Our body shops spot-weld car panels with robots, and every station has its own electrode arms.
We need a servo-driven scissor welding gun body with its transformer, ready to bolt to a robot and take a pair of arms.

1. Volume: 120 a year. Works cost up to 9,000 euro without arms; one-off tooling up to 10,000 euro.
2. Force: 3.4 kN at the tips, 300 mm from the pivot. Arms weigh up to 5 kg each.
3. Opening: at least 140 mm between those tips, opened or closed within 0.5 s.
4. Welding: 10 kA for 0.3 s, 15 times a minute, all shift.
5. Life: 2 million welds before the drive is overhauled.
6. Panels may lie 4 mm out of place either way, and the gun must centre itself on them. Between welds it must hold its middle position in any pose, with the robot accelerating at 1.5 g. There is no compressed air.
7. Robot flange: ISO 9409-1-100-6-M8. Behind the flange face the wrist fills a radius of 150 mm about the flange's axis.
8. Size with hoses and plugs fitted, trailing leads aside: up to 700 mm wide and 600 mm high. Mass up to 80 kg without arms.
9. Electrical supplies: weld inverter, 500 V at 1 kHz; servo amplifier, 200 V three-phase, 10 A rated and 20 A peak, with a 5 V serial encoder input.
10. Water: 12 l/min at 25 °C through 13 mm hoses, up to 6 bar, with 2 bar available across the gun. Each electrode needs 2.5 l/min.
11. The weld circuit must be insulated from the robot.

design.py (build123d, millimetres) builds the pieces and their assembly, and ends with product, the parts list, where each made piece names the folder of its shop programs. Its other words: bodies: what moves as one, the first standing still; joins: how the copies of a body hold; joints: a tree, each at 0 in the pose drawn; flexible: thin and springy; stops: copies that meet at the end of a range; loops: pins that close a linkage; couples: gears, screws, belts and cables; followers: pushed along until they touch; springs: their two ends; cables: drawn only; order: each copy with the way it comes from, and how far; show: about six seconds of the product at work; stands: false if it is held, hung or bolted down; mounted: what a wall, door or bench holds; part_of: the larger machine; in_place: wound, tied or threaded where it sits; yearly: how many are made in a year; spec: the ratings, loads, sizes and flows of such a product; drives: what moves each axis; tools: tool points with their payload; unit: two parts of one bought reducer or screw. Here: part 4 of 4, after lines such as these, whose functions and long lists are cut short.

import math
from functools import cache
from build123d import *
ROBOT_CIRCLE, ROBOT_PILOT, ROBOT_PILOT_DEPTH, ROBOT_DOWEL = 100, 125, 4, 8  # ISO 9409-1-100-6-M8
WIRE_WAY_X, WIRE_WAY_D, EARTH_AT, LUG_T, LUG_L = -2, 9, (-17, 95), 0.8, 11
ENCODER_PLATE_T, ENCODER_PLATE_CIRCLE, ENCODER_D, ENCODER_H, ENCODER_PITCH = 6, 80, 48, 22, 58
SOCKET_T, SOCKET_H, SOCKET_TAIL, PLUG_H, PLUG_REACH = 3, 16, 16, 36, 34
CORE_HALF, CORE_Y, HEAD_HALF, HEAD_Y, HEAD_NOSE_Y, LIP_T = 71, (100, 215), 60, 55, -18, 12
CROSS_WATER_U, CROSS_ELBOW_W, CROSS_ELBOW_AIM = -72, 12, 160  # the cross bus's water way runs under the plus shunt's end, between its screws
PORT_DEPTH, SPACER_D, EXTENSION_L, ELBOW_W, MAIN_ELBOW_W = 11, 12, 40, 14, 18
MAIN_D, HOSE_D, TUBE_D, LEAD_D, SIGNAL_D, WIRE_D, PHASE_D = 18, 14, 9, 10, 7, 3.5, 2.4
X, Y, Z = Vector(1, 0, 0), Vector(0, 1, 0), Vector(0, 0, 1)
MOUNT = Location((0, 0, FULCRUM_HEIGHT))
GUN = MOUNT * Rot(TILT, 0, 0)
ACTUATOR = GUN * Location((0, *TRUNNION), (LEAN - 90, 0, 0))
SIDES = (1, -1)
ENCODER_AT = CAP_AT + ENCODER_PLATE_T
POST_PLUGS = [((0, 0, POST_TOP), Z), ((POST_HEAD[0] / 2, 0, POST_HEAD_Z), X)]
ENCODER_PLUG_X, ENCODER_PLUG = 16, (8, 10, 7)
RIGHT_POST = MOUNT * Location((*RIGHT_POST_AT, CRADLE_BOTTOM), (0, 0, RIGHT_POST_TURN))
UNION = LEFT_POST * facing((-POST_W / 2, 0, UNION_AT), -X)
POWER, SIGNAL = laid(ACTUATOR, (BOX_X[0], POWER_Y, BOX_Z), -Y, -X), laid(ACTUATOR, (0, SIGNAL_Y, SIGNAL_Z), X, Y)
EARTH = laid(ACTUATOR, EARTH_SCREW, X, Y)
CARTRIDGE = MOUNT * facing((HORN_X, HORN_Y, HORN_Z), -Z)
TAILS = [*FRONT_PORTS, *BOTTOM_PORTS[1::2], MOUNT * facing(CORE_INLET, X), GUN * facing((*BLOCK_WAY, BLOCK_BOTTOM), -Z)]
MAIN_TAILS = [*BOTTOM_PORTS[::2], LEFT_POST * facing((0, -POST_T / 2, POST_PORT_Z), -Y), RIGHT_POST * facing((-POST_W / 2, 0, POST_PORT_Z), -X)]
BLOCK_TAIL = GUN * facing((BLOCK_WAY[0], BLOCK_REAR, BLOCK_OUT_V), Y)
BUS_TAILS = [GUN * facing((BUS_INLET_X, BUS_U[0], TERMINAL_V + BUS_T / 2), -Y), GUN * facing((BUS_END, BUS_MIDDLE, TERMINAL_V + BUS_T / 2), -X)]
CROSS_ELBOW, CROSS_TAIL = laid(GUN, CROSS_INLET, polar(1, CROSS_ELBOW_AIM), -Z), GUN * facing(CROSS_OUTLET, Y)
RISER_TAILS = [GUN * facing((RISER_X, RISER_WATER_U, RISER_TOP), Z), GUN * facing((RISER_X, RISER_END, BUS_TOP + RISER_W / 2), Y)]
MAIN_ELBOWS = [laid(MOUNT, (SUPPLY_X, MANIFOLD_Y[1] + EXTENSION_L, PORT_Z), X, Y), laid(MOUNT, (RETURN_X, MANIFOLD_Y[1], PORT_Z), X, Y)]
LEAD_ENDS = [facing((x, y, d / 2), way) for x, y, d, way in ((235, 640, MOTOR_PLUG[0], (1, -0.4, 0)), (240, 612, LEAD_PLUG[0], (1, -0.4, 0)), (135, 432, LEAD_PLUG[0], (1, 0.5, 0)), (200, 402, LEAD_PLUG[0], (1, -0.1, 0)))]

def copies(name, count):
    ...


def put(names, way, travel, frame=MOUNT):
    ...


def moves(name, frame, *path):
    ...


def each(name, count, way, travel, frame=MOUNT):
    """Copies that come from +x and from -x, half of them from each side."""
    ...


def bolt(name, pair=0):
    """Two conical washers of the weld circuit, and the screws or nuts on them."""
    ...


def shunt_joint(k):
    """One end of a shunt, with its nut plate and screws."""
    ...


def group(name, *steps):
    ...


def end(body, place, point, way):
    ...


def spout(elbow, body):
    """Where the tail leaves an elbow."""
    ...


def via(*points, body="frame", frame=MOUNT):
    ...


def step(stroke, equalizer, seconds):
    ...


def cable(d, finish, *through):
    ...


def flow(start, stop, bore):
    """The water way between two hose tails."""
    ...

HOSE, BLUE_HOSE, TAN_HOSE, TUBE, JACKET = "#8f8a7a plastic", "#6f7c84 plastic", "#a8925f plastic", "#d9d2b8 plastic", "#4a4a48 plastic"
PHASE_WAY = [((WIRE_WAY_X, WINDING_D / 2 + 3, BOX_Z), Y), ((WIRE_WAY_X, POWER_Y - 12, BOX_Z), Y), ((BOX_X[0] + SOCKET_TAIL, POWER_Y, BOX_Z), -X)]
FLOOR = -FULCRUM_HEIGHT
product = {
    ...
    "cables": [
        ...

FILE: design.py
        cable(LEAD_D, JACKET, end("actuator", POWER, (-PLUG_REACH, 0, PLUG_H - 2), -X), *via((-85, 345, -40), (-135, 340, -90), (-152, 310, -170), (-135, 305, -268), (-70, 335, -314), (0, 395, FLOOR + 7), (48, 461, FLOOR + 6), (72, 525, FLOOR + 6), (80, 600, FLOOR + 6), (120, 652, FLOOR + 6), (190, 656, FLOOR + 9)), end("frame", LEAD_ENDS[0], (0, 0, 0), Z)),
        cable(SIGNAL_D, JACKET, end("actuator", SIGNAL, (-PLUG_REACH, 0, PLUG_H - 2), -X), *via((-90, 366, 58), (-146, 335, -25), (-164, 302, -150), (-142, 292, -274), (-62, 322, -318), (12, 386, FLOOR + 5), (60, 454, FLOOR + 5), (86, 522, FLOOR + 5), (96, 592, FLOOR + 5), (132, 632, FLOOR + 5), (195, 628, FLOOR + 6)), end("frame", LEAD_ENDS[1], (0, 0, 0), Z)),
        cable(SIGNAL_D, JACKET, end("frame", MOUNT, (45, CORE_Y[1], -300), Y), *via((48, 270, -312), (62, 345, FLOOR + 5), (90, 402, FLOOR + 6)), end("frame", LEAD_ENDS[2], (0, 0, 0), Z)),
        cable(SIGNAL_D, "#c9c05a plastic", end("frame", MOUNT, (58, CORE_Y[1], -300), Y), *via((64, 270, -312), (90, 350, FLOOR + 5), (145, 400, FLOOR + 6)), end("frame", LEAD_ENDS[3], (0, 0, 0), Z)),
        # The motor's leads have 80 of slack coiled in the terminal box, so that their contacts go into the socket outside it; drawn without
        *[cable(PHASE_D, colour, *[end("actuator", ACTUATOR * Pos(0, 0, k * PHASE_D * 1.1), p, way) for p, way in PHASE_WAY]) for k, colour in zip((-1, 0, 1), ("red plastic", "white plastic", "black plastic"))],
        cable(PHASE_D, "#9fb82e plastic", end("actuator", EARTH, (LUG_L, 0, 2), X), end("actuator", EARTH, (LUG_L + 8, -3, 10), Z), end("actuator", POWER, (3, -8, -SOCKET_TAIL), Z)),
        cable(WIRE_D, JACKET, end("actuator", ACTUATOR, (ENCODER_PLUG_X, 4, ENCODER_AT + ENCODER_H + 4), -Y), *via((14, -14, 218), (-3, -27, 219), (-21, -15, 219), (-21, 5, 219), (-9, 21, 218), body="actuator", frame=ACTUATOR), end("actuator", SIGNAL, (-5, -8, -SOCKET_TAIL), Z)),
    ],
    "order": [
        group("spindle", ["Ball screw-1", "Ball nut-1"], put("Rear bumper-1", Z, 150, ACTUATOR), put("Needle race-1", Z, 150, ACTUATOR), put("Key-1", X, 10, ACTUATOR), put("Push rod-1", -Z, 170, ACTUATOR), put("Ball nut screw-1", X, 10, ACTUATOR)),
        # The bearing nut and the tail nut are tightened in the open, against a spanner on the rotor's flats.
        group("rotor", ["Rotor-1"], *[put([f"Thrust bearing outer-{k}", f"Thrust bearing inner-{k}"], Z, 55, ACTUATOR) for k in (1, 2)], put("Bearing nut-1", Z, 25, ACTUATOR), put("Magnet ring-1", -Z, 100, ACTUATOR),
              put("Needle bearing-1", -Z, 145, ACTUATOR), put(["Front bearing outer-1", "Front bearing inner-1"], -Z, 12, ACTUATOR), put("@spindle", -Z, 210, ACTUATOR), put("Tail nut-1", Z, 50, ACTUATOR)),
        group("stator", ["Stator housing-1"], put(["Stator stack-1", "Stator winding-1"], Z, 100, ACTUATOR), put("Earth lug-1", Z, 10, EARTH), put("Earth screw-1", Z, 10, EARTH)),
        group("nose", ["Nose-1"], put("Rod wiper-1", Z, 50, ACTUATOR), put("Guide bush-1", Z, 45, ACTUATOR), put("Front bumper-1", Z, 15, ACTUATOR), put("Bumper washer-1", Z, 15, ACTUATOR), *each("Trunnion bush", 2, X, 20),
              put(["Grease nipple-1", "Breather-1"], Y, 10, ACTUATOR)),
        group("knuckle", ["Knuckle-1"], *each("Knuckle bush", 2, X, 15), put("Grease nipple-2", Y, 12, ACTUATOR)),
        group("encoder plate", ["Encoder plate-1"], {"put": ["Cap seal-1"], "in_place": "opened"}),  # the ring is stretched over the rim
        group("actuator", ["Bearing housing-1"], put("@rotor", -Z, 110, ACTUATOR), put("Retaining ring-1", -Z, 245, ACTUATOR), put("@stator", -Z, 240, ACTUATOR), put(copies("Housing screw", 4), Z, 80, ACTUATOR),
              put("Motor flange-1", -Z, 160, ACTUATOR), put(copies("Flange screw", 4), -Z, 30, ACTUATOR), put("@nose", -Z, 140, ACTUATOR), put(copies("Lug screw", 4), Z, 30, ACTUATOR),
              put("@knuckle", -Z, 25, ACTUATOR), put("Cross pin-1", X, 40), put("@encoder plate", Z, 45, ACTUATOR), put(copies("Encoder plate screw", 4), Z, 20, ACTUATOR),
              put(["Encoder body-1", "Encoder hub-1"], Z, 35, ACTUATOR), put(copies("Encoder screw", 2), Z, 30, ACTUATOR), put("Encoder hub screw-1", X, 10), put("Encoder cap-1", Z, 50, ACTUATOR), put(copies("Cap screw", 4), Z, 60, ACTUATOR),
              put("Terminal box-1", Y, 10, ACTUATOR), put(copies("Terminal box screw", 2), Y, 55, ACTUATOR), put("Power socket-1", Z, 20, POWER), put(copies("Socket screw", 4), Z, 12, POWER),
              put("Signal socket-1", Z, 20, SIGNAL), put(copies("Socket screw", 8)[4:], Z, 12, SIGNAL)),
        group("moving holder", ["Moving holder-1"], *each("Insulating sleeve", 2, X, 25), put("Hub bush-1", X, 40), put("Moving terminal-1", -Z, 10, GUN), *bolt("Moving terminal screw")),
        group("right cheek", ["Right cheek-1"], put("Cheek bush-1", X, 30)),
        group("linkage", ["Left cheek-1"], put("Cheek bush-2", -X, 30), put("Fixed terminal-1", -Y, 120, GUN), put(copies("Cheek dowel", 2), X, 55), put("@moving holder", X, 180), put("@right cheek", X, 60), put(copies("Cheek bolt", 2), X, 100),
              put("Equalizer cup-1", Z, 10, CARTRIDGE), put("Equalizer spring-1", Z, 25, CARTRIDGE), put("Equalizer cup-2", Z, 25, CARTRIDGE), put("Spring guide screw-1", Z, 110, CARTRIDGE)),
        *[group(f"{side} bracket", [f"Cradle side-{k + 1}"], put(copies("Cradle dowel", 4)[2 * k:2 * k + 2], X * s, 15), put(f"Bracket-{k + 1}", X * s, 10), put(copies("Bracket screw", 6)[3 * k:3 * k + 3], X * -s, 35))
          for k, (side, s) in enumerate(zip(("right", "left"), SIDES))],
        group("base", ["Base-1"], put(copies("Frame dowel", 2), Z, 15), put(copies("Base dowel", 2), -Z, 15), put(["Right frame side-1", "Left frame side-1"], Z, 15), put(copies("Frame screw", 6), -Z, 40),
              put("Bus support-1", -X, 10), put(copies("Support screw", 2), -X, 25)),
        group("left stay", ["Left stay-1"], put("Left post-1", Z, 10), put(copies("Post screw", 2), -Z, 25), put("Hose union-1", Z, 50, UNION), put("Arm hose tail-3", Z, 12, MAIN_TAILS[2])),
        group("right stay", ["Right stay-1"], put("Right post-1", Z, 10), put(copies("Post screw", 4)[2:], -Z, 25), put("Arm hose tail-4", Z, 12, MAIN_TAILS[3]),
              *[put(f"Water plug-{k + 1}", way, 10, RIGHT_POST) for k, (_, way) in enumerate(POST_PLUGS)]),
        group("shunts", ["Shunt block-1"], put("Lid seal-1", Z, 10, GUN), put("Block lid-1", Z, 10, GUN), put(copies("Lid screw", 4), Z, 15, GUN), put("Lower shunt-1", -Y, 40, GUN), *bolt("Lower shunt screw"),
              put("Right bus-1", -Z, 10, GUN), *bolt("Bus screw"), *bolt("Bus nut"), put("Upper shunt-1", Z, 90, GUN), *bolt("Upper shunt screw"), put("Cross bus-1", -X, 10), *bolt("Cross bus screw"),
              put("Cross bus elbow-1", -Z, 12, GUN), put("Cross bus tail-1", Y, 12, GUN), *shunt_joint(1), put("Hose tail-6", -Z, 12, GUN), put("Block tail-1", Y, 12, GUN)),
        group("left bus", ["Left bus-1"], put("Riser-1", Z, 10, GUN), *bolt("Riser screw"), *shunt_joint(3), *[put(f"{name} tail-1", Z, 12, place) for name, place in zip(("Bus inlet", "Bus outlet", "Riser inlet", "Riser outlet"), BUS_TAILS + RISER_TAILS)]),
        group("manifold", ["Manifold-1"], put(copies("Hose tail", 2), -Y, 12), put(copies("Hose tail", 4)[2:] + copies("Arm hose tail", 2), -Z, 12), put("Main elbow-2", Y, 15), put("Supply extension-1", Y, 15), put("Main elbow-1", Y, 15)),
        {"put": ["Mounting plate-1"]}, put(copies("Plate dowel", 2), -Y, 15),
        put("@right bracket", -Y, 10), put("@left bracket", -Y, 10), put(copies("Foot screw", 4), -Y, 35),
        put("@base", Z, 50), put(copies("Cradle screw", 4), Z, 40),
        put(["Transformer body-1", "Rectifier head-1", *copies("Transformer terminal", 2)], -Z, 100), put(copies("Transformer screw", 4), Z, 40), put("Outlet elbow-1", -X, 15),
        put("@right stay", -Z, 160), put(copies("Stay screw", 2), -Z, 25), put("Hose tail-5", X, 12), put(copies("Manifold spacer", 2), Z, 10), put("@manifold", Z, 140), put(copies("Manifold screw", 2), Z, 75),
        put("@shunts", Z, 220, GUN), moves("@left bus", GUN, Z * 2, -Y * 300), *[moves(f"{side} pressure plate-1", GUN, Z * 2, -Y * 80) for side in ("Left", "Right")], put(copies("Terminal screw", 4), Z, 300, GUN),
        put("Bus steady screw-1", Z, 40, GUN), moves("@left stay", MOUNT, -Z * 2, -X * 120), put(copies("Stay screw", 4)[2:], -Z, 25),
        put("@linkage", Z, 230, GUN), put("Fulcrum pin-1", X, 125), *each("Pin retainer", 2, X, 10), *each("Retainer screw", 2, X, 25), *shunt_joint(0), *shunt_joint(2),
        moves("Equalizer seat-1", MOUNT, X * 28, Y * 70), put(copies("Seat screw", 2), Z, 35),
        put("@actuator", Z, 180, ACTUATOR), *each("Trunnion pin", 2, X, 40), *each("Trunnion screw", 8, X, 20), put("Rod pin-1", -X, 95), put("Rod pin screw-1", -Y, 16, GUN),
        put("Cross plate-1", Z, 10, GUN), put(copies("Cross plate screw", 2), Z, 20, GUN), put("Side cover-1", X, 10), put(copies("Side cover screw", 2), X, 15),
        put("Power plug-1", Z, 15, POWER), put("Signal plug-1", Z, 15, SIGNAL), put(["Motor lead plug-1", *copies("Lead plug", 2), "Earth plug-1"], Z, 10),
        {"put": ["Upper hose tie-1", "Lower hose tie-1"], "in_place": "tied"},
    ],
    "show": [step(62, 0, 1.2), step(0, 0, 1.1), step(-4, 0.8, 0.5), step(20, 0, 0.6), step(-4, -0.8, 0.7), step(62, 0, 1.1), step(0, 0, 1)],
    "spec": {"grams": 72000,
             "mates": [["Mounting plate-1", f"PCD {ROBOT_CIRCLE}"]],
             "work": [{"drive": "stroke", "by": "motor", "out": "jaw", "travel": 30, "newtons": 1030000, "rated": 9800}],  # 3.4 kN at the tips of 300 mm arms
             "loads": [{"joint": "stroke", "newtons": 9800}, {"in": "Manifold-1", "bar": 6}],
             "flows": [flow(*BUS_TAILS, 4), flow(spout(CROSS_ELBOW, CROSS_ELBOW_W), CROSS_TAIL, 4), flow(*RISER_TAILS, 4), flow(BLOCK_TAIL, TAILS[5], 6),
                       *[flow(spout(elbow, MAIN_ELBOW_W), tail, 8) for elbow, tail in zip(MAIN_ELBOWS, MAIN_TAILS)]]},
}
